# Temperature controller for a plug-in coil heater

**Who and why**
- For people who use a small electric coil heater at a table. The coil has no control of its own, so the user needs a small mains-powered box that holds it at a chosen temperature.
- A middle-priced product, 2,000 a year.

**Use**
- The user sets any temperature from 260 to 370 °C in 1 °C steps and reads it on the box: digits at least 8 mm high, legible from 60° off square.
- Mains can be switched off at the box.
- The box stays put on the table when the coil is plugged in (about 20 N), and when the box is switched on or set.
- About 2 hours a day for 5 years, in dry rooms up to 40 °C. The case stays below 60 °C.

**Must mate with**
- A detachable mains cord with an IEC 60320 C13 connector, 120 V.
- The coil's latching 5-pin XLR plug (IEC 61076-2-103): pins 1 and 2 heater, 120 W; 3 and 4 type K thermocouple; 5 earth.

**Size and mass**
- At most 95 mm deep, 85 mm wide and 85 mm high over everything that sticks out, unplugged.
- At most 300 g without cord and coil.

**Safety and strength**
- The coil goes off within 1 s if its sensor circuit opens or the control stops.
- All metal that can be touched is earthed, through 0.1 Ω at most.
- At least 2.5 mm between mains conductors, and 6 mm from mains to low voltage.
- A push of 100 N on either connector leaves no dent deeper than 0.1 mm.

**Maker**
- A small maker of electronic instruments, with hand assembly.
- Tooling must pay for itself within one year's run, so no moulds or press dies for the case.

The designer's answer:

## What the brief comes down to

- **Current:** 120 W / 120 V = 1 A, which is light for any mains connector.
- **Switching:** steady heat needs power in short bursts, about one a second. Two hours a day for 5 years is 3,650 h, or 13 million bursts.
- **Grip on the table:** a 260 g box weighs 2.55 N. Even with a friction coefficient of 1, a 20 N push from the side slides it.
- **Heat:** I allow 2.5 W of losses inside. The top and four walls of a body 73.5 × 76.6 × 62.8 mm have 0.024 m². At 10 W/m²K the rise is 2.5 / (10 × 0.024) = 10 K, so the case needs no vents.

## Choices that set the layout

| Question | Option | Result |
|---|---|---|
| Case | Moulded box | Its mould doesn't pay at 2,000 a year |
| | Extruded tube with end plates | Top openings need milling, and top-mounted parts must be wired through the ends |
| | **Two folded shells** | Cut and bent without dedicated tools; the cover is open on both sides for wiring |
| Sheet | Steel, 0.8 mm | The shells weigh about 180 g against 100 g, and the product about 340 g: too heavy |
| | **Aluminium, 1.2 mm base and 1.5 mm cover** | 37.5 cm³ × 2.68 g/cm³ = 100.5 g |
| Control | Bought panel controller | A short one, 60 mm, in line with the inlet's 22 mm fills 82 of the 87 mm left for the body at the depth limit; its wires can't bend |
| | **Own boards** | The control board lies flat behind the front wall |
| Coil socket | Front or rear wall | 20 N slides the box |
| | **Top** | The push goes into the feet |
| Heater switch | Relay alone | 100,000 operations, a usual contact life, last 28 h |
| | Triac alone | It usually fails shorted, with the coil on |
| | **Triac, with a relay in series** | The triac does the bursts; the relay cuts off |

## Everything electric hangs from the cover

The cover is an inverted U: rear wall, top and front wall. The base is the floor and two sides. If both shells carried parts, mains and signal wires would cross the joint. With all of them on the cover, it can be wired and tested through its open sides, and only one earth lead runs to the base.

The base's top flanges leave an opening 60.5 mm wide. The part of the cover's load nearest to them is the rocker switch body, which clears by 1.4 mm. The load's tightest place is at the upright flanges, which the control board's standoffs pass by 24 - 23.25 = 0.75 mm, so the cover drops straight down.

The power board lies low, its underside 6 mm above that of the case. A folded hanger straddles the mains inlet and shares its two screws. Two screws hold the board under the hanger's feet. At the front, two 8 mm tongues rest in slots of the control board, so that end needs no screws.

The control board stands on 6 mm standoffs, which leaves room for the base's front flanges and their nuts between board and wall.

## Cutting off a coil that could run away

Live passes a fuse, the rocker, the relay contact and the triac to pin 1. The fuse, relay and triac aren't in the model yet; their room on the power board has to be checked. The relay is held in only by pulses from the running controller, so a stalled controller releases it, in an estimated 0.1 s. The triac sheds about 0.8 W through 45 K/W of board copper, a rise of 36 K.

The 5 V side floats, so coils with an earthed thermocouple junction still read correctly.

Anodising insulates. Each shell therefore has its own earth stud, with a toothed washer on a masked spot. The front wall is also masked bare under the four standoffs, whose screws would otherwise have no sure path to earth.

## Reading and pressing

The display stands in its opening, 0.5 mm behind the window. Behind the wall, the same opening would hide the outer segments from about 49°. The rocker is in the top, so it is pressed downwards. The three keys share the control board with the display, which puts their 1 N push on the front.

## Where a hard push goes

The inlet's ears reach 24.35 mm from the centre, just over the base's upright flanges, which begin at 24 mm. An inward push therefore has a short way to the base. The case screws are level with the inlet and take the cord's pull.

The top is weaker. At the rocker's edge, the socket hole and the rocker's cut-out leave 34 mm of sheet. As a simply supported strip under 100 N, 1.2 mm sheet would see 50 N × 33 mm / (34 × 1.2² / 6 mm³), about 200 MPa. That is roughly the yield of 5052-H32, so the cover is 1.5 mm thick: 200 MPa × (1.2 / 1.5)² = 128 MPa, for about 9 g more. The folded walls and the socket's flange stiffen it, but the corner of the cut-out remains the weak spot.

## Pieces and how they are made

| Piece | Material | Process | What that asks of the shape |
|---|---|---|---|
| Base | 5052-H32, 1.2 mm | Laser, ten bends, black anodise | Corner reliefs, mitred flanges |
| Cover | 5052-H32, 1.5 mm | Laser, two bends, black anodise | Inside radius 1.2 mm; 76.6 mm across, more than its 60 mm legs |
| Hanger | 5052-H32, 1.2 mm, bare | Laser, both feet folded in one stroke, then the arm; tumbled | Arm clear of the press over its nuts |
| Power board, control board | FR4, 1.6 mm | Etched, routed, populated | Mains copper kept apart from low voltage |
| Window | Red polycarbonate film, V0 | Steel-rule die | Round corners |
| Barrier under the power board | Polycarbonate film, V0 | Steel-rule die | A plain rectangle |

Whether a steel-rule die pays for itself on 2,000 pieces has to be worked out. Steel clinch nuts and studs go in after anodising.

**Bought:** C14 inlet (10 A), XLR socket approved for 125 V and 7.5 A, rocker (6 A), display, key switches, feet, screws, nuts, standoffs and terminals. A 50 V audio socket has the same face but isn't suitable.

## Order of assembly

1. Press nuts and stud into the base, and two nuts into the hanger; add barrier, earth tab and feet to the base.
2. Fit standoffs, display and keys to the control board.
3. Into the cover go the earth stud and lug, control board, window, socket, rocker, hanger and inlet.
4. Raise the power board, slide its tongues forward into their slots and screw it to the hanger. The 3.8 mm free behind it allows the slide.
5. Connect the wires, tie the inlet's pair to the hanger's arm, and test with a coil.
6. Hold the cover just above the base, push on the earth lead, close, and drive four screws.

## Check against the brief

| Target | Verdict |
|---|---|
| 95 × 85 × 85 mm | Met: 84 deep over inlet and front screws, 73.5 wide, 75 high from feet to latch |
| 300 g | About 260 g estimated; to be weighed |
| C13 cord, XLR plug | Met by standard parts |
| 120 W, 260 to 370 °C in 1 °C steps, 5 years' duty | To be tested; the firmware is still to be written |
| Digits 8 mm, 60° | Met: 10 mm, clear to about 68°, where screw heads intrude |
| Mains switch | Met: the rocker breaks the live side; neutral stays connected |
| Stays put | Met for plug and rocker: both push down inside the feet, the rocker 22.5 mm from the middle and the flat of the feet's undersides reaching out to 26.2 mm. The keys, with switches of 1 N, need a friction coefficient of 1 / 2.55 = 0.39, where the stiffer 1.6 N kind would need 0.63; to be tested on a slippery table |
| Case below 60 °C | About 50 °C in a 40 °C room; to be tested |
| Off within 1 s | To be tested, with the firmware |
| Earth, 0.1 Ω | To be tested on every unit, also at the four front screws, which are earthed through their standoffs on bare spots of the wall |
| 2.5 mm and 6 mm spacing | To be checked on the boards, whose copper isn't drawn. **Missed at the coil socket** |
| 100 N, dent of 0.1 mm | To be tested; the top sees 128 MPa against a yield of roughly 200 MPa, but the corner of the rocker's cut-out has no margin, so the top must be stiffened first. The rear wall's stress and dent at the inlet are still to be worked out |
| Tooling and price | The case needs no moulds or press dies; the payback of the two steel-rule dies and the price are not costed, and must be before release |

The XLR pattern causes the miss. Bare tails are 1.7 mm apart between the heater pins and 1.8 mm from heater to sensor. Inside the insert, the contacts' collars come within 1 mm. Sleeves cover the heater and sensor tails, but the spacing stays short, and safety approval must accept it. The buyer, too, must be asked to allow these distances or another connector; until the answer is in, the miss stays open. The whole 5 V side must therefore be insulated as mains from all that can be touched on the box; this need is missed until the distances at the keys and front screws are worked out.

Two more points stay open. The rocker's corner may yield locally at 100 N, so there is no margin there: the top needs a stiffening plate underneath or thicker sheet, with the stress at the corner worked out anew. A shorted sensor is found only by firmware, after 20 s of full power with too little rise; the coil has no second sensor for an independent limit, so that limit is missed. A circuit apart from the firmware must reckon the coil's temperature from the power it takes, allowing for heat left after a switch-off, and latch the relay off above 370 °C; its rates of warming and cooling and its margin over 370 °C have to be found in tests with a working sensor, then proved with one shorted on a hot coil.

The model that follows doesn't have the stiffer top, the 5 V insulation and the separate heater cut-off yet. All three hold up its release: the first for the 100 N push, the others as they guard against shock and fire.

design.py (build123d, millimetres) builds the pieces and their assembly, and ends with product, the parts list, where each made piece names the folder of its shop programs.

FILE: design.py
"""Temperature controller for a plug-in coil heater, in a two-piece folded aluminium case."""

from build123d import *


# Case. Heights count from its underside; the rear wall faces -y.
WIDTH, HEIGHT = 73.5, 62.8
DEPTH = 76.6
SHEET, BEND_R = 1.2, 1.2
COVER_SHEET = 1.5  # thicker than base and hanger, for a hard push on the coil socket
OUTER_R = BEND_R + SHEET
COVER_W, COVER_FOOT = 69, 2.4  # its width, and the height of its lower edges
SIDE_H = HEIGHT - COVER_SHEET - 0.4  # the cover clears the top flanges
FLANGE, LIP, MITRE_GAP = 12.75, 6.5, 0.6  # upright flanges; floor lips and top flanges
END_PLAY = 0.4  # the base is this much shorter than the cover's inside; the front wall springs in to it
SCREW_Z, SCREW_PITCH = 23.7, 59.2
SCREW_HOLE, M3_HOLE = 4.5, 3.4  # the case screws' play takes up the scatter of the bends
CLINCH_HOLE, M3_CLINCH_HOLE, STUD_D = 4.75, 4.2, 3
BASE_STUD, COVER_STUD = (-SCREW_PITCH / 2, 46), (-20, -20)  # earth studs, in a rear flange and in the top
FOOT_D, FOOT_H, FOOT_PITCH_X = 12.7, 4, 44
FOOT_PITCH_Y = 52

# Mains inlet, IEC 60320 C14
INLET_PITCH, INLET_L = 40, 48.7
EAR_R, EAR_T, EAR_ANGLE, EAR_SLANT = 5.5, 3, 30, 11
FRAME_W, FRAME_H, FRAME_T, FRAME_R = 29.5, 21.8, 5, 4.5
MOUTH_W, MOUTH_H, MOUTH_DEPTH = 24.4, 16.4, 17
BLADE_PITCH, BLADE_OFFSET, BLADE_L, EARTH_BLADE_L = 14, 2, 12, 15
INLET_CUT_W, INLET_CUT_H, INLET_BACK, INLET_TAB = 27.5, 20, 14.5, 22
INLET_CORNERS = 4.5, 2  # chamfer and radius of the body and its cut-out
TAB_OFFSET = 3  # from a blade to its solder tab

# Coil socket, 5-pin XLR (IEC 61076-2-103) with a D-size flange
SOCKET_W, SOCKET_L, SOCKET_T, RIM_D, RIM_H = 26, 31, 3, 23.4, 5.8
SOCKET_CUT, SOCKET_DEPTH, SOCKET_BACK, SOCKET_TAIL = 24, 17, 17.9, 24.2
SOCKET_SCREWS = [(9.5, -12), (-9.5, 12)]
CONTACTS = [(4.2, 0), (3.4, -3.6), (0, -5.2), (-3.4, -3.6), (-4.2, 0)]  # heater, heater, sensor +, sensor -, earth
PIN_D, TAIL_D, SLEEVE_L = 1.6, 2, 10  # the plug's pins; the solder tails and their sleeves
SHELL_TAB = (0, -10)  # earths the metal shell
LATCH_Y, LATCH_H = 10.4, 8.2
LATCH_TRAVEL = 2.4

# Rocker switch, in the top: pressing it doesn't push the case along
ROCKER_AT, ROCKER_CUT_W, ROCKER_CUT_H, ROCKER_TILT = (22.5, 14), 19.2, 12.9, 12
ROCKER_TAB_X, ROCKER_TAB = 3.5, 17

# Front panel. The display stands in its opening, 0.5 behind the window.
PANEL_Z, DISPLAY_Y, LAMP_Y, KEY_Y = 42.5, 1, 12, -21  # origin of the control board, and places on it
KEYS = [(x, KEY_Y) for x in (-11, 0, 11)]  # set, down, up
KEY_D, KEY_H, KEY_TRAVEL, LAMP_HOLE = 6, 8, 0.25, 3.6
DISPLAY_W, DISPLAY_H, DISPLAY_T = 40.2, 12.8, 7
OPENING_W, OPENING_H, WINDOW_LAP, WINDOW_T = DISPLAY_W + 1.2, DISPLAY_H + 1.2, 2.5, 0.5

# Boards. The cover carries both: the power board is screwed under the hanger, and its tongues lie in slots of the control board.
PCB, PCB_HOLE, BARRIER_T = 1.6, 3.2, 0.5
BOARD_W, CONTROL_TOP, CONTROL_BOTTOM, CONTROL_STANDOFF = 56, 17.5, -39.5, 6
CONTROL_HOLES = [(x, y) for x in (-20.5, 20.5) for y in (-28, 13.5)]
POWER_Z, POWER_REAR, POWER_FRONT, NOTCH_W, NOTCH_L = 6, -33, 28, 4, 13
TONGUE_W, TONGUE_L, TONGUE_PITCH, SLOT_H = 8, 4.3, 24, 1.9
HANGER_W, HANGER_H, HANGER_LEG, HANGER_FOOT, BRIDGE_FROM, BRIDGE_TO = 46.4, 38, 9.2, 12.5, 27, 33
ARM_X, ARM_W, ARM_L = 9, 8, 23  # the hanger's arm, clear of the press over its nuts
POWER_HOLES = [(side * (HANGER_W - HANGER_LEG) / 2, -29) for side in (-1, 1)]
MAINS_PITCH, SWITCH_PITCH, HEATER_PITCH, SIGNAL_PITCH = 7.92, 4.8, 5.5, 2  # of the wires' pads
MAINS_AT, SWITCH_AT, HEATER_AT, DRIVE_AT = (22.5, -16.5), (13, 19.5), (12, -8), (-8, 24.5)  # pin 1, power board
LINK_AT, SENSOR_AT = (6.5, 12), (25, -1)  # pin 1, control board
WASHER_T, LUG_T, LUG_L, BARREL_D = 0.4, 0.8, 12, 3.6
TAB_W, TAB_REACH, TAB_L, WIRE_D = 6.3, 6.5, 9, 2  # the base's earth tab; mains wire

# Outer faces of the cover, z pointing out of the case
REAR = Plane((0, -DEPTH / 2, SCREW_Z), x_dir=(1, 0, 0), z_dir=(0, -1, 0))
FRONT = Plane((0, DEPTH / 2, 0), x_dir=(-1, 0, 0), z_dir=(0, 1, 0))
PANEL = FRONT.shift_origin((0, DEPTH / 2, PANEL_Z))
TOP = Plane.XY.offset(HEIGHT)
SCREW_PLANES = [REAR, FRONT.shift_origin((0, DEPTH / 2, SCREW_Z))]


def pair(pitch):
    return [(-pitch / 2, 0), (pitch / 2, 0)]


def keyed(width, height, corner, radius):
    """C14 outline: round corners above, the two beside the earth blade cut off."""
    with BuildSketch() as outline:
        Rectangle(width, height)
        chamfer(outline.vertices().group_by(Axis.Y)[0], corner)
        fillet(outline.vertices().group_by(Axis.Y)[-1], radius)
        fillet(outline.vertices().sort_by(Axis.Y)[:4], 1)
    return outline.sketch


def make_cover():
    with BuildPart() as cover:
        with BuildSketch(Plane.YZ):
            RectangleRounded(DEPTH, 2 * HEIGHT, BEND_R + COVER_SHEET)
            RectangleRounded(DEPTH - 2 * COVER_SHEET, 2 * (HEIGHT - COVER_SHEET), BEND_R, mode=Mode.SUBTRACT)
        extrude(amount=COVER_W / 2, both=True)
        split(bisect_by=Plane.XY.offset(COVER_FOOT))
        fillet(cover.edges().filter_by(Axis.Y).group_by(Axis.Z)[0], 0.8)
        with BuildSketch(*SCREW_PLANES), Locations(*pair(SCREW_PITCH)):
            Circle(SCREW_HOLE / 2)
        with BuildSketch(REAR):
            add(keyed(INLET_CUT_W, INLET_CUT_H, *INLET_CORNERS))
            with Locations(*pair(INLET_PITCH)):
                Circle(M3_HOLE / 2)
        with BuildSketch(TOP):  # socket, earth stud and rocker switch
            Circle(SOCKET_CUT / 2)
            with Locations(*SOCKET_SCREWS):
                Circle(M3_HOLE / 2)
            with Locations(COVER_STUD):
                Circle(STUD_D / 2)
            with Locations(ROCKER_AT):
                RectangleRounded(ROCKER_CUT_H, ROCKER_CUT_W, 0.6)
        with BuildSketch(PANEL):  # display, lamp, keys and screws
            with Locations((0, DISPLAY_Y)):
                RectangleRounded(OPENING_W, OPENING_H, 0.6)
            with Locations((0, LAMP_Y)):
                Circle(LAMP_HOLE / 2)
            with Locations(*KEYS):
                Circle(KEY_D / 2 + 0.4)
            with Locations(*CONTROL_HOLES):
                Circle(M3_HOLE / 2)
        extrude(amount=-COVER_SHEET, mode=Mode.SUBTRACT)
    return cover.part


def make_base():
    x, y = WIDTH / 2, (DEPTH - END_PLAY) / 2 - COVER_SHEET
    flat_x, flat_y, flat_top = x - OUTER_R, y - OUTER_R, SIDE_H - OUTER_R
    lip_x, flange_z = flat_x - MITRE_GAP, OUTER_R + MITRE_GAP
    with BuildPart() as base:
        # Floor, sides and top flanges
        with BuildSketch(Plane.XZ):
            with Locations((0, SIDE_H / 2)):
                RectangleRounded(WIDTH, SIDE_H, OUTER_R)
                RectangleRounded(WIDTH - 2 * SHEET, SIDE_H - 2 * SHEET, BEND_R, mode=Mode.SUBTRACT)
            with Locations((0, SIDE_H)):
                Rectangle(WIDTH - 2 * LIP, SIDE_H, mode=Mode.SUBTRACT)
        extrude(amount=flat_y, both=True)
        # Bends of the upright flanges and the floor's lip, with square corner reliefs
        for side in (-1, 1):
            with BuildSketch(Plane.XZ.offset(flat_y)), Locations((side * (x - SHEET / 2), (flat_top + flange_z) / 2)):
                Rectangle(SHEET, flat_top - flange_z)
            revolve(axis=Axis((side * flat_x, -flat_y, 0), (0, 0, -side)), revolution_arc=90)
        with BuildSketch(Plane.XZ.offset(flat_y)), Locations((0, SHEET / 2)):
            Rectangle(2 * lip_x, SHEET)
        revolve(axis=Axis((0, -flat_y, OUTER_R), (-1, 0, 0)), revolution_arc=90)
        # Flanges and lip, mitred
        with BuildSketch(Plane.XZ.offset(y)):
            Polygon((flat_x, flange_z), (flat_x, flat_top), (x - FLANGE, flat_top), (x - FLANGE, FLANGE + MITRE_GAP), align=None)
            with Locations((SCREW_PITCH / 2, SCREW_Z)):
                Circle(CLINCH_HOLE / 2, mode=Mode.SUBTRACT)
            mirror(about=Plane.YZ)
            with Locations((0, OUTER_R)):
                Trapezoid(2 * lip_x, LIP - OUTER_R, 45, align=(Align.CENTER, Align.MIN))
        extrude(amount=SHEET, dir=(0, 1, 0))
        mirror(about=Plane.XZ)
        with BuildSketch(Plane.XZ.offset(y)), Locations(BASE_STUD):
            Circle(STUD_D / 2)
        extrude(amount=-SHEET, mode=Mode.SUBTRACT)
    return base.part


def make_hanger():
    """Straddles the inlet on the inlet's screws, earthed by a bare seat on the rear wall. Two feet carry the power board, an arm the inlet's leads."""
    with BuildPart() as hanger:
        with BuildSketch(Plane.YZ), Locations((ARM_L, HANGER_H / 2)):
            RectangleRounded(2 * ARM_L, HANGER_H, OUTER_R)
            RectangleRounded(2 * (ARM_L - SHEET), HANGER_H - 2 * SHEET, BEND_R, mode=Mode.SUBTRACT)
            Rectangle(ARM_L, HANGER_H, align=(Align.MIN, Align.CENTER), mode=Mode.SUBTRACT)
            with Locations((0, -HANGER_H / 2)):
                Rectangle(2 * (ARM_L - HANGER_FOOT), HANGER_H, mode=Mode.SUBTRACT)
        extrude(amount=HANGER_W / 2, both=True)
        with BuildSketch(Plane.XZ):  # leaves two legs, the bridge and the arm
            RectangleRounded(HANGER_W - 2 * HANGER_LEG, 2 * BRIDGE_FROM, 1.5)
            with Locations((ARM_X, BRIDGE_TO)), GridLocations(HANGER_W + ARM_W, 0, 2, 1):
                RectangleRounded(HANGER_W, HANGER_H, 1, align=(Align.CENTER, Align.MIN))
            with Locations((0, SCREW_Z - POWER_Z - PCB)), Locations(*pair(INLET_PITCH)):
                Circle(M3_HOLE / 2)
        extrude(amount=-ARM_L, mode=Mode.SUBTRACT)
        with BuildSketch(), Locations((0, DEPTH / 2 - COVER_SHEET)), Locations(*POWER_HOLES):
            Circle(M3_CLINCH_HOLE / 2)
        extrude(amount=SHEET, mode=Mode.SUBTRACT)
        with BuildSketch(Plane.XY.offset(HANGER_H)), Locations((ARM_X, ARM_L - 2 * WIRE_D - 1)):  # eye for the tie
            RectangleRounded(4, 2, 0.5)
        extrude(amount=-SHEET, mode=Mode.SUBTRACT)
    return hanger.part


def make_power_board():
    with BuildPart() as board:
        with BuildSketch() as outline:
            with Locations((0, (POWER_FRONT + POWER_REAR) / 2)):
                Rectangle(BOARD_W, POWER_FRONT - POWER_REAR)
            with Locations((0, POWER_FRONT)), Locations(*pair(TONGUE_PITCH)):
                Rectangle(TONGUE_W, 2 * TONGUE_L)
            with Locations((-BOARD_W / 2, POWER_REAR)):  # passes the base's earth tab and its lead
                Rectangle(2 * NOTCH_W, 2 * NOTCH_L, mode=Mode.SUBTRACT)
            fillet(outline.vertices(), 1)
            with Locations(*POWER_HOLES):
                Circle(PCB_HOLE / 2, mode=Mode.SUBTRACT)
        extrude(amount=PCB)
    return board.part


def make_control_board():
    with BuildPart() as board:
        with BuildSketch():
            with Locations((0, (CONTROL_TOP + CONTROL_BOTTOM) / 2)):
                RectangleRounded(BOARD_W, CONTROL_TOP - CONTROL_BOTTOM, 1.5)
            with Locations(*CONTROL_HOLES):
                Circle(M3_CLINCH_HOLE / 2, mode=Mode.SUBTRACT)
            with Locations((0, POWER_Z + SLOT_H / 2 - PANEL_Z)), Locations(*pair(TONGUE_PITCH)):
                SlotCenterToCenter(TONGUE_W + 0.4, SLOT_H, mode=Mode.SUBTRACT)
        extrude(amount=PCB)
    return board.part


def make_barrier():
    with BuildPart() as barrier:
        with BuildSketch():
            RectangleRounded(BOARD_W, -2 * POWER_REAR, 1.5)
        extrude(amount=BARRIER_T)
    return barrier.part


def make_window():
    with BuildPart() as window:
        with BuildSketch() as outline:
            with Locations((0, DISPLAY_Y)):
                Rectangle(OPENING_W + 2 * WINDOW_LAP, OPENING_H + 2 * WINDOW_LAP)
            with Locations((0, LAMP_Y)):
                Rectangle(24, LAMP_HOLE + 2 * WINDOW_LAP)
            fillet(outline.vertices(), 1.5)
        extrude(amount=WINDOW_T)
    return window.part


# Bought units. Panel parts stand on the panel's outer face, at z = 0.
def make_blade(length):
    """Inlet blade, 4 x 2, with its strap on the floor of the mouth and its solder tab behind."""
    floor = FRAME_T - MOUTH_DEPTH
    with BuildPart() as blade:
        with BuildSketch(Plane.XY.offset(floor)):
            Rectangle(2, 4)
        extrude(amount=length - 1.5)
        extrude(blade.faces().sort_by(Axis.Z)[-1], amount=1.5, taper=22)
        with Locations((0, 1.2, floor)):
            Box(2, 8, 0.8, align=(Align.CENTER, Align.CENTER, Align.MIN))
        with BuildSketch(Plane.XY.offset(floor)), Locations((0, TAB_OFFSET)):
            Rectangle(0.8, 4)
        extrude(amount=-INLET_TAB - floor)
        with BuildSketch(Plane.XY.offset(-INLET_BACK)), Locations((0, TAB_OFFSET)):  # staked shoulder
            Rectangle(0.8, 5.6)
        extrude(amount=-1)
    return blade.part


BLADES = [Pos(x, BLADE_OFFSET) for x, _ in pair(BLADE_PITCH)]  # neutral, live
EARTH_BLADE = Pos(0, -BLADE_OFFSET) * Rot(Z=180)


def make_inlet():
    ear_x = INLET_L / 2 - EAR_R
    side = Vector(ear_x, 0) + Vector(0, EAR_R).rotate(Axis.Z, -EAR_ANGLE)
    root = side + Vector(-EAR_SLANT, 0).rotate(Axis.Z, -EAR_ANGLE)
    with BuildPart() as inlet:
        with BuildSketch():  # ears
            with Locations((ear_x, 0)):
                Circle(EAR_R)
            Polygon((side.X, -side.Y), side, root, (0, root.Y), (0, -root.Y), (root.X, -root.Y), align=None)
            mirror(about=Plane.YZ)
        extrude(amount=EAR_T)
        fillet(inlet.edges().group_by(Axis.Z)[-1], 0.5)
        with BuildSketch():  # raised frame
            RectangleRounded(FRAME_W, FRAME_H, FRAME_R)
        extrude(amount=FRAME_T)
        fillet(inlet.edges().group_by(Axis.Z)[-1], 0.9)
        with BuildSketch():
            add(keyed(INLET_CUT_W - 0.5, INLET_CUT_H - 0.5, *INLET_CORNERS))
        extrude(amount=-INLET_BACK)
        with BuildSketch(Plane.XY.offset(FRAME_T)):
            add(keyed(MOUTH_W, MOUTH_H, 4.8, 3))
        extrude(amount=-MOUTH_DEPTH, mode=Mode.SUBTRACT)
        chamfer(inlet.faces().sort_by(Axis.Z)[-1].inner_wires()[0].edges(), 0.2)
        with Locations(Plane.XY.offset(EAR_T)), Locations(*pair(INLET_PITCH)):
            CounterSinkHole(1.6, 2.75, counter_sink_angle=90)
        with Locations(*BLADES, EARTH_BLADE):
            add(make_blade(BLADE_L), mode=Mode.SUBTRACT)
    return inlet.part


def make_socket():
    with BuildPart() as socket:
        with BuildSketch():
            RectangleRounded(SOCKET_W, SOCKET_L, 3)
        extrude(amount=SOCKET_T)
        fillet(socket.edges().group_by(Axis.Z)[-1], 0.5)
        with BuildSketch(Plane.XY.offset(RIM_H)):
            Circle(RIM_D / 2)
        extrude(amount=-RIM_H - SOCKET_BACK)
        fillet(socket.edges().sort_by(Axis.Z)[-1], 0.4)
        with BuildSketch(Plane.XY.offset(RIM_H)):  # groove for the plug's shell, and its keyway
            Circle(9.65)
            Circle(7.8, mode=Mode.SUBTRACT)
            with Locations((0, 6.5)):
                Rectangle(2.4, 4)
        extrude(amount=-SOCKET_DEPTH, mode=Mode.SUBTRACT)
        with BuildSketch(Plane.XY.offset(RIM_H)), Locations((0, LATCH_Y)):
            Rectangle(4.2, 1)
        extrude(amount=-SOCKET_DEPTH, mode=Mode.SUBTRACT)
        with BuildSketch(Plane.XY.offset(RIM_H - SOCKET_DEPTH)), Locations((0, LATCH_Y + 1)):  # room for its hook
            Rectangle(4.2, 2)
        extrude(amount=LATCH_TRAVEL + 1, mode=Mode.SUBTRACT)
        with BuildSketch(Plane.XY.offset(RIM_H)), Locations((0, LATCH_Y + 1)):  # room for its tab
            Rectangle(7.5, 6)
        extrude(amount=-1.2, mode=Mode.SUBTRACT)
        with BuildSketch(Plane.XY.offset(-SOCKET_BACK)), Locations(SHELL_TAB):
            Rectangle(3, 0.5)
        extrude(amount=SOCKET_BACK - SOCKET_TAIL)
        with Locations(Plane.XY.offset(RIM_H)), Locations(*CONTACTS):
            CounterSinkHole(PIN_D / 2 + 0.1, PIN_D / 2 + 0.4, counter_sink_angle=90)
        with Locations(*CONTACTS):
            add(make_contact(), mode=Mode.SUBTRACT)
        with Locations(Plane.XY.offset(SOCKET_T)), Locations(*SOCKET_SCREWS):
            CounterSinkHole(1.6, 2.75, depth=SOCKET_T, counter_sink_angle=90)
    return socket.part


def make_contact():
    with BuildPart() as contact:
        with BuildSketch(Plane.XY.offset(SOCKET_T)):
            Circle(TAIL_D / 2)
            Circle(PIN_D / 2, mode=Mode.SUBTRACT)
        extrude(amount=-SOCKET_T - SOCKET_TAIL)
        with BuildSketch():  # retaining collar
            Circle(1.4)
            Circle(TAIL_D / 2, mode=Mode.SUBTRACT)
        extrude(amount=-2)
    return contact.part


def make_latch():
    with BuildPart() as latch:
        with BuildSketch(Plane.XY.offset(LATCH_H)), Locations((0, 2.4)):
            RectangleRounded(7, 5.6, 1.4)
        extrude(amount=-0.8)
        with BuildSketch(Plane.XY.offset(LATCH_H)):
            Rectangle(4, 0.8)
        extrude(amount=RIM_H - SOCKET_DEPTH + LATCH_TRAVEL - LATCH_H)
        with BuildSketch(Plane.XY.offset(RIM_H - SOCKET_DEPTH + LATCH_TRAVEL)), Locations((0, 0.4)):  # hook
            Rectangle(4, 1.6)
        extrude(amount=1)
    return latch.part


def make_switch():
    with BuildPart() as switch:
        with BuildSketch():
            RectangleRounded(21, 15, 1)
        extrude(amount=2)
        with BuildSketch():
            RectangleRounded(ROCKER_CUT_W - 0.2, ROCKER_CUT_H - 0.2, 0.6)
        extrude(amount=-11)
        x = ROCKER_CUT_W / 2
        with BuildSketch(Plane.XZ):  # snap barbs
            Polygon((x - 0.1, -7), (x + 0.5, -COVER_SHEET), (x - 0.1, -COVER_SHEET), align=None)
            mirror(about=Plane.YZ)
        extrude(amount=3, both=True)
        with BuildSketch(Plane.XY.offset(-11)), Locations(*pair(2 * ROCKER_TAB_X)):
            Rectangle(0.8, 4.8)
        extrude(amount=11 - ROCKER_TAB)
        with BuildSketch(Plane.XY.offset(2)):
            Rectangle(16.6, 10.2)
        extrude(amount=-4.55, mode=Mode.SUBTRACT)
    return switch.part


def make_rocker():
    with BuildPart() as rocker:
        with BuildSketch(Plane.XZ):
            Polygon((-7.5, -1), (7.5, -1), (7.5, 4.5), (0, 3.2), (-7.5, 4.5), align=None)
        extrude(amount=5, both=True)
    return rocker.part


def make_key_switch():
    with BuildPart() as switch:
        with BuildSketch():
            Rectangle(6, 6)
        extrude(amount=3.6)
        with Locations((0, 0, 3.6)):
            Hole(1.8, 2)
    return switch.part


def make_key():
    with BuildPart() as key:
        with BuildSketch(Plane.XY.offset(1.6 + KEY_TRAVEL)):
            Circle(1.75)
        extrude(amount=5)
        with BuildSketch(Plane.XY.offset(KEY_H)):
            Circle(KEY_D / 2)
        extrude(amount=-3.5)
        fillet(key.edges().sort_by(Axis.Z)[-1], 0.6)
    return key.part


def make_display():
    with BuildPart() as display:
        with BuildSketch():
            Rectangle(DISPLAY_W, DISPLAY_H)
        extrude(amount=DISPLAY_T)
        with BuildSketch(Plane.XY.offset(DISPLAY_T)), GridLocations(10.16, 0, 4, 1):
            with GridLocations(0, 4.6, 1, 3):
                Rectangle(3.6, 0.9)
            with GridLocations(4.8, 4.6, 2, 2):
                Rectangle(0.9, 3.5)
        extrude(amount=-0.2, mode=Mode.SUBTRACT)
    return display.part


def make_foot():
    with BuildPart() as foot:
        with BuildSketch(Plane.XZ) as section:
            Polygon((0, 0), (0, -FOOT_H), (4.6, -FOOT_H), (5.5, -1.4), (FOOT_D / 2, -0.8), (FOOT_D / 2, 0), align=None)
            fillet(section.vertices().group_by(Axis.Y)[0].sort_by(Axis.X)[-1], 0.6)
        revolve(axis=Axis.Z)
    return foot.part

def make_screw(d, length, head_d, rim, dome, sunk=False):
    """Cross-recess screw with a domed head; a countersunk one has its cone below z = 0, and a flat ring round its dome."""
    r, head_r, top = d / 2, head_d / 2, rim + dome
    ring = [(0.8 * head_r, rim)] if sunk else []
    with BuildPart() as screw:
        with BuildSketch(Plane.XZ):
            with BuildLine():
                side = Polyline((0, top), (0, -length), (r, -length), (r, r - head_r if sunk else 0), (head_r, 0), (head_r, rim), *ring)
                TangentArc((0, top), side @ 1, tangent=(1, 0))
            make_face()
        revolve(axis=Axis.Z)
        for z, span in ((top, 0.75 * head_d), (top - 0.55 * d, 0.25 * head_d)):
            with BuildSketch(Plane.XY.offset(z)) as cross:
                Rectangle(span, span / 5)
                Rectangle(span / 5, span)
                fillet(cross.vertices().sort_by_distance((0, 0))[:4], span / 4)
        loft(mode=Mode.SUBTRACT)
    return screw.part


def make_sleeve(bore, *steps):
    """Washers, sleeves, clinch parts and studs: steps of (diameter, from z, to z) round a bore."""
    with BuildPart() as sleeve:
        for d, low, high in steps:
            with Locations((0, 0, (low + high) / 2)):
                Cylinder(d / 2, high - low)
        if bore:
            Hole(bore / 2)
    return sleeve.part


def make_lock_nut():
    with BuildPart() as nut:
        with BuildSketch():
            RegularPolygon(2.75, 6, major_radius=False, rotation=30)
        extrude(amount=2.4)
        with BuildSketch():
            Circle(2.6)
        extrude(amount=4)
        Hole(1.5)
    return nut.part

def make_lug():
    with BuildPart() as lug:
        with BuildSketch():
            Circle(3)
            Rectangle(LUG_L - 3, 3, align=(Align.MIN, Align.CENTER))
            Circle(1.6, mode=Mode.SUBTRACT)
        extrude(amount=LUG_T)
        with BuildSketch(Plane.YZ.offset(LUG_L)), Locations((0, BARREL_D / 2)):
            Circle(BARREL_D / 2)
        extrude(amount=-6)
    return lug.part


def make_earth_tab():
    with BuildPart() as tab:
        with BuildSketch():
            Circle(TAB_W / 2)
            Rectangle(TAB_REACH, TAB_W, align=(Align.MIN, Align.CENTER))
            Circle(1.6, mode=Mode.SUBTRACT)
        extrude(amount=LUG_T)
        with BuildSketch(), Locations((TAB_REACH, 0)):
            Rectangle(LUG_T, TAB_W)
        extrude(amount=TAB_L)
    return tab.part


def make_tie():
    """Round the tip of the hanger's arm, and two wires side by side under it."""
    with BuildPart() as tie:
        with BuildSketch(Plane.YZ), Locations((0, SHEET / 2)):
            RectangleRounded(2 * WIRE_D + 2, WIRE_D + SHEET + 2, 1)
            with Locations((0, WIRE_D + SHEET)):
                Rectangle(4, 3)
            Rectangle(2 * WIRE_D, WIRE_D + SHEET, mode=Mode.SUBTRACT)
        extrude(amount=1.25, both=True)
    return tie.part


if __name__ == "__main__":
    UP, DOWN, AHEAD, BACK, RIGHT, LEFT = (0, 0, 1), (0, 0, -1), (0, 1, 0), (0, -1, 0), (1, 0, 0), (-1, 0, 0)
    case, flip = Pos(0, 0, FOOT_H), Rot(X=180)
    rear, panel, top = (case * face.location for face in (REAR, PANEL, TOP))
    switch = top * Pos(ROCKER_AT) * Rot(Z=90)
    floor = case * Pos(0, -END_PLAY / 2)
    power, control = case * Pos(0, 0, POWER_Z), panel * Pos(0, 0, -COVER_SHEET - CONTROL_STANDOFF - PCB)
    ends = [case * face.location * Pos(at) for face in SCREW_PLANES for at in pair(SCREW_PITCH)]
    # Screws of inlet and socket: place, flange outside, sheet inside
    flanges = [(rear * Pos(at), EAR_T, COVER_SHEET + SHEET) for at in pair(INLET_PITCH)] + [(top * Pos(at), SOCKET_T, COVER_SHEET) for at in SOCKET_SCREWS]
    studs = [at * Rot(Z=90) * flip for at in (rear * Pos(0, -SCREW_Z, -COVER_SHEET) * Pos(BASE_STUD), top * Pos(COVER_STUD))]
    seats = [stud * Pos(0, 0, sheet) for stud, sheet in zip(studs, (SHEET, COVER_SHEET))]
    lugs = [seat * Pos(0, 0, WASHER_T) for seat in seats]
    keys = [control * Pos(*at, PCB) for at in KEYS]
    hanger = power * Pos(0, COVER_SHEET - DEPTH / 2, PCB)
    tie = hanger * Pos(ARM_X, ARM_L - WIRE_D, HANGER_H - SHEET - WIRE_D / 2)

    case_screw, flange_screw, board_screw = make_screw(3.5, 6, 7.3, 1, 1.4), make_screw(3, 12, 5.5, 0.3, 0.7, sunk=True), make_screw(3, 6, 5.6, 1.1, 1.3)
    # Clinch parts lock by a serrated ring or flush head that presses the sheet into an undercut; drawn plain
    clinch_nut, hanger_nut = make_sleeve(3.5, (CLINCH_HOLE + 0.08, -1, 0), (7.1, 0, 1.5)), make_sleeve(3, (M3_CLINCH_HOLE, -0.9, 0), (6.3, 0, 1.5))
    standoff = make_sleeve(3, (M3_CLINCH_HOLE + 0.08, -PCB, 0), (5.5, 0, CONTROL_STANDOFF))
    stud, washer, lock_nut = make_sleeve(0, (STUD_D, 0, 8)), make_sleeve(3.2, (6, 0, WASHER_T)), make_lock_nut()
    sleeve = make_sleeve(TAIL_D, (TAIL_D + 0.8, -SLEEVE_L, 0))
    foot, blade, contact, key_switch, key = make_foot(), make_blade(BLADE_L), make_contact(), make_key_switch(), make_key()

    assembly = Compound(children=[
        floor * make_base(),  # Base-1
        case * make_cover(),  # Cover-1
        *[floor * at * foot for at in GridLocations(FOOT_PITCH_X, FOOT_PITCH_Y, 2, 2)],  # Foot
        *[at * Rot(Z=15) * case_screw for at in ends],  # Case screw
        *[at * Pos(0, 0, -COVER_SHEET - SHEET - play) * flip * clinch_nut for at, play in zip(ends, (0, 0, END_PLAY, END_PLAY))],  # Clinch nut
        rear * make_inlet(),  # Mains inlet-1
        *[rear * at * blade for at in BLADES],  # Inlet blade
        rear * EARTH_BLADE * make_blade(EARTH_BLADE_L),  # Inlet earth blade-1
        top * make_socket(),  # Coil socket-1
        *[top * Pos(at) * contact for at in CONTACTS],  # Socket contact
        top * Pos(0, LATCH_Y) * make_latch(),  # Socket latch-1
        *[top * Pos(*at, -SOCKET_BACK) * sleeve for at in CONTACTS[:4]],  # Tail sleeve
        *[at * Pos(0, 0, outside) * flange_screw for at, outside, _ in flanges],  # Flange screw
        *[at * Pos(0, 0, -inside) * flip * lock_nut for at, _, inside in flanges],  # Flange nut
        *[at * stud for at in studs],  # Earth stud
        *[at * washer for at in seats],  # Toothed washer
        lugs[0] * make_earth_tab(),  # Earth tab-1
        lugs[1] * make_lug(),  # Earth lug-1
        *[at * Pos(0, 0, LUG_T) * lock_nut for at in lugs],  # Earth nut
        floor * Pos(0, 0, SHEET) * make_barrier(),  # Barrier-1
        hanger * make_hanger(),  # Hanger-1
        *[power * Pos(*at, PCB + SHEET) * hanger_nut for at in POWER_HOLES],  # Hanger nut
        power * make_power_board(),  # Power board-1
        *[control * Pos(*at, PCB) * standoff for at in CONTROL_HOLES],  # Panel standoff
        control * make_control_board(),  # Control board-1
        *[panel * Pos(at) * board_screw for at in CONTROL_HOLES],  # Board screw
        *[power * Pos(at) * flip * board_screw for at in POWER_HOLES],  # Board screw
        control * Pos(0, DISPLAY_Y, PCB) * make_display(),  # LED display-1
        panel * make_window(),  # Window-1
        *[at * key_switch for at in keys],  # Key switch
        *[at * key for at in keys],  # Key
        switch * make_switch(),  # Power switch-1
        switch * Rot(Y=-ROCKER_TILT) * make_rocker(),  # Rocker-1
        tie * make_tie(),  # Cable tie-1
    ])

    def point(place, *at):
        return tuple((place * Pos(*at)).position)

    def copies(name, *numbers):
        return [f"{name}-{n}" for n in numbers]

    def put(names, way, travel=70):
        return {"put": names, "from": way, "travel": travel}

    def wire(colour, d, *through):
        return {"d": d, "finish": f"{colour} plastic", "through": [["frame", at, way] for at, way in through]}

    def plugged(pad, way, height):
        return [(tuple(Vector(pad) - Vector(way) * height), way), (pad, way)]

    def hanging(terminal, straight):
        return [(terminal, DOWN), (tuple(Vector(terminal) - Vector(UP) * straight), DOWN)]

    neutral, live, earth = (point(rear * at, 0, TAB_OFFSET, -INLET_TAB) for at in (*BLADES, EARTH_BLADE))
    *pins, shell_tab = (point(top, *at, -SOCKET_TAIL) for at in (*CONTACTS, SHELL_TAB))
    tabs = [point(switch, *at, -ROCKER_TAB) for at in pair(2 * ROCKER_TAB_X)]
    base_tab, cover_lug = point(lugs[0], TAB_REACH, 0, TAB_L), point(lugs[1], LUG_L, 0, BARREL_D / 2)
    tied = [(point(tie, 0, y, 0), RIGHT) for y in (-WIRE_D / 2, WIRE_D / 2)]
    mains = [point(power * Pos(MAINS_AT), 0, n * MAINS_PITCH, PCB) for n in (0, 1)]
    heater = [point(power * Pos(HEATER_AT), 0, n * HEATER_PITCH, PCB) for n in (0, 1)]
    switched = [point(power * Pos(SWITCH_AT), n * SWITCH_PITCH, 0, PCB) for n in (0, 1)]
    drive = [point(power * Pos(DRIVE_AT), n * SIGNAL_PITCH, 0, PCB) for n in range(4)]
    link = [point(control * Pos(LINK_AT), n * SIGNAL_PITCH, 0, 0) for n in range(4)]
    sensor = [point(control * Pos(SENSOR_AT), 0, n * SIGNAL_PITCH, 0) for n in (0, 1)]

    inlet = {"bought": "IEC 60320 C14 mains inlet 250 V 10 A, screw flange"}
    socket = {"bought": "5-pin XLR female panel socket with latch, approved for 125 V 7.5 A"}  # a 50 V audio socket won't do
    rocker = {"bought": "snap-in rocker switch 21 x 15, 250 V 6 A"}
    tactile = {"bought": "tactile switch 6 x 6 with round cap, 1 N"}
    four = (1, 2, 3, 4)

    product = {
        "name": "Coil heater temperature controller",
        "yearly": 2000,
        "pieces": {
            "Base": {"folder": "base", "material": "aluminium 5052-H32", "finish": "#26272a anodised, brushed"},
            "Cover": {"folder": "cover", "material": "aluminium 5052-H32", "finish": "#26272a anodised, brushed"},
            "Hanger": {"folder": "hanger", "material": "aluminium 5052-H32", "finish": "aluminium"},
            "Power board": {"folder": "power_board", "material": "FR4", "finish": "green plastic"},
            "Control board": {"folder": "control_board", "material": "FR4", "finish": "green plastic"},
            "Window": {"folder": "window", "material": "PC V0", "finish": "clear red"},
            "Barrier": {"folder": "barrier", "material": "PC V0", "finish": "white plastic"},
            "Foot": {"bought": "self-adhesive rubber bumper 12.7 x 4", "material": "rubber", "finish": "black rubber"},
            "Case screw": {"bought": "cross-recess binding head screw M3.5x6, black", "material": "steel", "finish": "blackened steel",
                           "threads": [{"male": True, "d": 3.5, "pitch": 0.6, "from": [0, 0, 0], "to": [0, 0, -6]}]},
            "Flange screw": {"bought": "cross-recess raised countersunk screw M3x12 (ISO 7047)", "material": "steel", "finish": "zinc steel",
                             "threads": [{"male": True, "d": 3, "pitch": 0.5, "from": [0, 0, -1.3], "to": [0, 0, -12]}]},
            "Board screw": {"bought": "ISO7045 M3x6", "finish": "blackened steel"},
            "Clinch nut": {"bought": "self-clinching nut M3.5 for 1 mm sheet", "material": "steel", "finish": "zinc steel",
                           "threads": [{"male": False, "d": 3.5, "pitch": 0.6, "from": [0, 0, 1.5], "to": [0, 0, -1]}]},
            "Flange nut": {"bought": "ISO10511 M3"},
            "Earth nut": {"bought": "ISO10511 M3"},
            "Earth stud": {"bought": "STUD M3x8"},
            "Hanger nut": {"bought": "CLINCH M3"},
            "Panel standoff": {"bought": "broaching flare-mounted standoff M3x6 for 1.6 mm circuit board", "material": "brass", "finish": "tin",
                               "threads": [{"male": False, "d": 3, "pitch": 0.5, "from": [0, 0, CONTROL_STANDOFF], "to": [0, 0, -PCB]}]},
            "Toothed washer": {"bought": "toothed lock washer M3 (DIN 6797 A)", "material": "steel", "finish": "zinc steel"},  # drawn without its teeth
            "Earth lug": {"bought": "crimp ring terminal M3, 1.5 mm2", "material": "copper", "finish": "tin"},
            "Earth tab": {"bought": "push-on tab 6.3 x 0.8 with M3 eye, bent 90 degrees", "material": "brass", "finish": "tin"},
            "Tail sleeve": {"bought": "adhesive-lined heat-shrink sleeve 3.2 x 10, 600 V", "material": "TPE", "finish": "black rubber"},
            "Cable tie": {"bought": "cable tie 2.5 x 100", "material": "PA6", "finish": "white plastic"},
            "Mains inlet": {**inlet, "material": "PA6", "finish": "#333336 plastic", "inside": "black plastic"},
            "Inlet blade": {**inlet, "material": "brass", "finish": "nickel"},
            "Inlet earth blade": {**inlet, "material": "brass", "finish": "nickel"},
            "Coil socket": {**socket, "material": "zinc", "finish": "black paint", "grams": 22},  # black-chromed shell and polyamide insert as one
            "Socket contact": {**socket, "material": "brass", "finish": "silver"},
            "Socket latch": {**socket, "material": "steel", "finish": "nickel"},
            "Power switch": {**rocker, "material": "PA6", "finish": "black plastic"},
            "Rocker": {**rocker, "material": "PA6", "finish": "black plastic"},
            "Key switch": {**tactile, "material": "PA6", "finish": "black plastic"},
            "Key": {**tactile, "material": "ABS", "finish": "light grey plastic"},
            "LED display": {"bought": "4-digit 7-segment LED display, 10 mm, red, common anode, 2 V 20 mA a segment", "finish": "#5a1410 plastic", "grams": 4},
        },
        "bodies": {"frame": [], "rocker": ["Rocker-1"], "latch": ["Socket latch-1"],
                   "set key": ["Key-1"], "down key": ["Key-2"], "up key": ["Key-3"]},
        "joins": [
            # "press": clinched after anodising, or shrunk on; "glue": self-adhesive; "solder": by pins that aren't drawn
            *[[c, "Base-1", "press"] for c in copies("Clinch nut", *four) + ["Earth stud-1"]],
            ["Earth stud-2", "Cover-1", "press"],
            *[[c, "Hanger-1", "press"] for c in copies("Hanger nut", 1, 2)],
            *[[c, "Control board-1", "press"] for c in copies("Panel standoff", *four)],
            *[[f"Tail sleeve-{n}", f"Socket contact-{n}", "press"] for n in four],
            *[[c, "Base-1", "glue"] for c in copies("Foot", *four) + ["Barrier-1"]],
            *[[c, "Control board-1", "solder"] for c in copies("Key switch", 1, 2, 3) + ["LED display-1"]],
            ["Window-1", "Cover-1", "glue"],
            ["Power switch-1", "Cover-1", "snap"],
            ["Cable tie-1", "Hanger-1", "tie"],
        ],
        "joints": [
            {"name": "power", "type": "hinge", "on": "frame", "moves": "rocker", "at": point(switch, 0, 0, 0), "axis": LEFT,
             "range": [0, 2 * ROCKER_TILT], "holds_by": ["Rocker-1", "Power switch-1"]},
            # The latch is a sprung lever, taken as a slide; its spring, the rocker's and the keys' domes lie in the bought units
            {"name": "release", "type": "slide", "on": "frame", "moves": "latch", "at": point(top, 0, LATCH_Y, 0), "axis": DOWN,
             "range": [0, LATCH_TRAVEL]},
            *[{"name": name, "type": "slide", "on": "frame", "moves": f"{name} key", "at": point(at, 0, 0, 0), "axis": BACK,
               "range": [0, KEY_TRAVEL]} for name, at in zip(("set", "down", "up"), keys)],
        ],
        "cables": [  # cut to length, and well inside the base's top flanges; plugs, receptacles and the inlet's sleeves aren't drawn
            # Mains, on the right: inlet to board through the tie, fuse to rocker and back, board to the heater's pins
            wire("black", WIRE_D, (live, AHEAD), ((4, -13, 41), UP), tied[1], *plugged(mains[1], DOWN, 17)),
            wire("white", WIRE_D, (neutral, AHEAD), ((-4, -14, 39), UP), tied[0], *plugged(mains[0], DOWN, 17)),
            *[wire("black", WIRE_D, *hanging(tabs[n], 11), ((13 + 2 * n, 9 + 3 * n, 29), DOWN), *plugged(switched[n], DOWN, 4)) for n in (0, 1)],
            wire("black", WIRE_D, *hanging(pins[0], 4), ((8, 5, 35), AHEAD), ((14, 7, 40), UP), ((14, -2, 43), BACK), *plugged(heater[0], DOWN, 20)),
            wire("white", WIRE_D, *hanging(pins[1], 4), ((8, 1, 33), AHEAD), ((12, 5, 39), UP), ((12, 1, 42), BACK), *plugged(heater[1], DOWN, 20)),
            # Earth. The base's lead, with a locking push-on receptacle, is the only one between the shells, and too short to reach their seam
            wire("green", WIRE_D, (earth, AHEAD), ((-7, -13, 24), LEFT), ((-19, -21, 31), UP), ((-21, -25, 50), UP), (base_tab, LEFT)),
            wire("green", WIRE_D, (earth, AHEAD), ((-5, -12, 28), LEFT), ((-14, -11, 38), UP), ((-19, -2, 57), UP), (cover_lug, BACK)),
            wire("green", 1.6, (cover_lug, AHEAD), ((-16, -2, 52), DOWN), ((-10, 0, 39), RIGHT), (pins[4], UP)),
            wire("green", 1.6, (pins[4], DOWN), ((-8, -5, 39), BACK), (shell_tab, UP)),
            # Low voltage, on the left: the type K extension pair, and the link between the boards
            wire("yellow", 1.2, *hanging(pins[2], 4), ((-8, -5, 33), LEFT), ((-24, 8, 42), AHEAD), *plugged(sensor[0], AHEAD, 7)),
            wire("red", 1.2, *hanging(pins[3], 4), ((-9, -4, 35), LEFT), ((-24, 7, 44), AHEAD), *plugged(sensor[1], AHEAD, 7)),
            *[wire("grey", 1.2, (drive[n], UP), ((*drive[n][:2], 22), UP), ((-12, 22 - 1.5 * n, 40), UP), *plugged(link[n], AHEAD, 7)) for n in range(4)],
        ],
        "order": [
            {"put": ["Base-1"]},
            *[{"put": [f"Clinch nut-{n}"], "path": [(0, y, 0), (x, 0, 0), (0, 0, 70)]}
              for n, x, y in ((1, 15, 10), (2, -15, 10), (3, -15, -10), (4, 15, -10))],
            put(["Barrier-1"], UP),
            put(["Earth stud-1"], BACK),
            *[{"put": [c], "path": [(0, 10, 0), (15, 0, 0), (0, 0, 30)]} for c in ("Toothed washer-1", "Earth tab-1", "Earth nut-1")],
            put(copies("Foot", *four), DOWN),
            {"group": "control", "steps": [
                {"put": ["Control board-1"]},
                put(copies("Panel standoff", *four), AHEAD),
                put(["LED display-1"], AHEAD),
                *[put([f"Key switch-{n}", f"Key-{n}"], AHEAD) for n in (1, 2, 3)]]},
            {"group": "hanger", "steps": [{"put": ["Hanger-1"]}, put(copies("Hanger nut", 1, 2), UP)]},
            {"group": "cover", "steps": [  # wired through its open sides, and tested, before it meets the base
                {"put": ["Cover-1"]},
                put(["Earth stud-2"], UP),
                *[put([c], DOWN) for c in ("Toothed washer-2", "Earth lug-1", "Earth nut-2")],
                {"put": ["@control"], "path": [(0, -5, 0), (0, 0, -70)]},
                put(copies("Board screw", *four), AHEAD),
                put(["Window-1"], AHEAD),
                put(["Coil socket-1", "Socket latch-1"] + copies("Socket contact", *four, 5), UP),
                put(copies("Tail sleeve", *four), DOWN),
                put(copies("Flange screw", 3, 4), UP),
                put(copies("Flange nut", 3, 4), DOWN),
                put(["Power switch-1", "Rocker-1"], UP),
                put(["@hanger"], DOWN),
                put(["Mains inlet-1", "Inlet earth blade-1"] + copies("Inlet blade", 1, 2), BACK),
                put(copies("Flange screw", 1, 2), BACK),
                {"put": copies("Flange nut", 1, 2), "path": [(0, 20, 0), (0, 0, -30)]},
                {"put": ["Power board-1"], "path": [(0, -3.4, 0), (0, 0, -40)]},
                put(copies("Board screw", 5, 6), DOWN),
                {"put": ["Cable tie-1"], "in_place": "tied"}]},
            put(["@cover"], UP),  # the earth lead is pushed on to the base's tab, just under the rim
            put(copies("Case screw", 1, 2), BACK),
            put(copies("Case screw", 3, 4), AHEAD),
        ],
        "show": [
            *[{"move": {"release": at}, "seconds": 0.7} for at in (LATCH_TRAVEL, 0)],
            {"move": {"power": 2 * ROCKER_TILT}, "seconds": 0.7},
            {"light": True, "seconds": 1.5},
            *[{"move": {name: at}, "seconds": 0.3} for name in ("set", "up", "up", "down") for at in (KEY_TRAVEL, 0)],
        ],
        "spec": {"volts": 120, "watts": 120, "size": [WIDTH, None, None], "grams": 260,
                 "loads": [{"on": "Mains inlet-1", "newtons": 100, "way": AHEAD}, {"on": "Coil socket-1", "newtons": 100, "way": DOWN}]},
    }
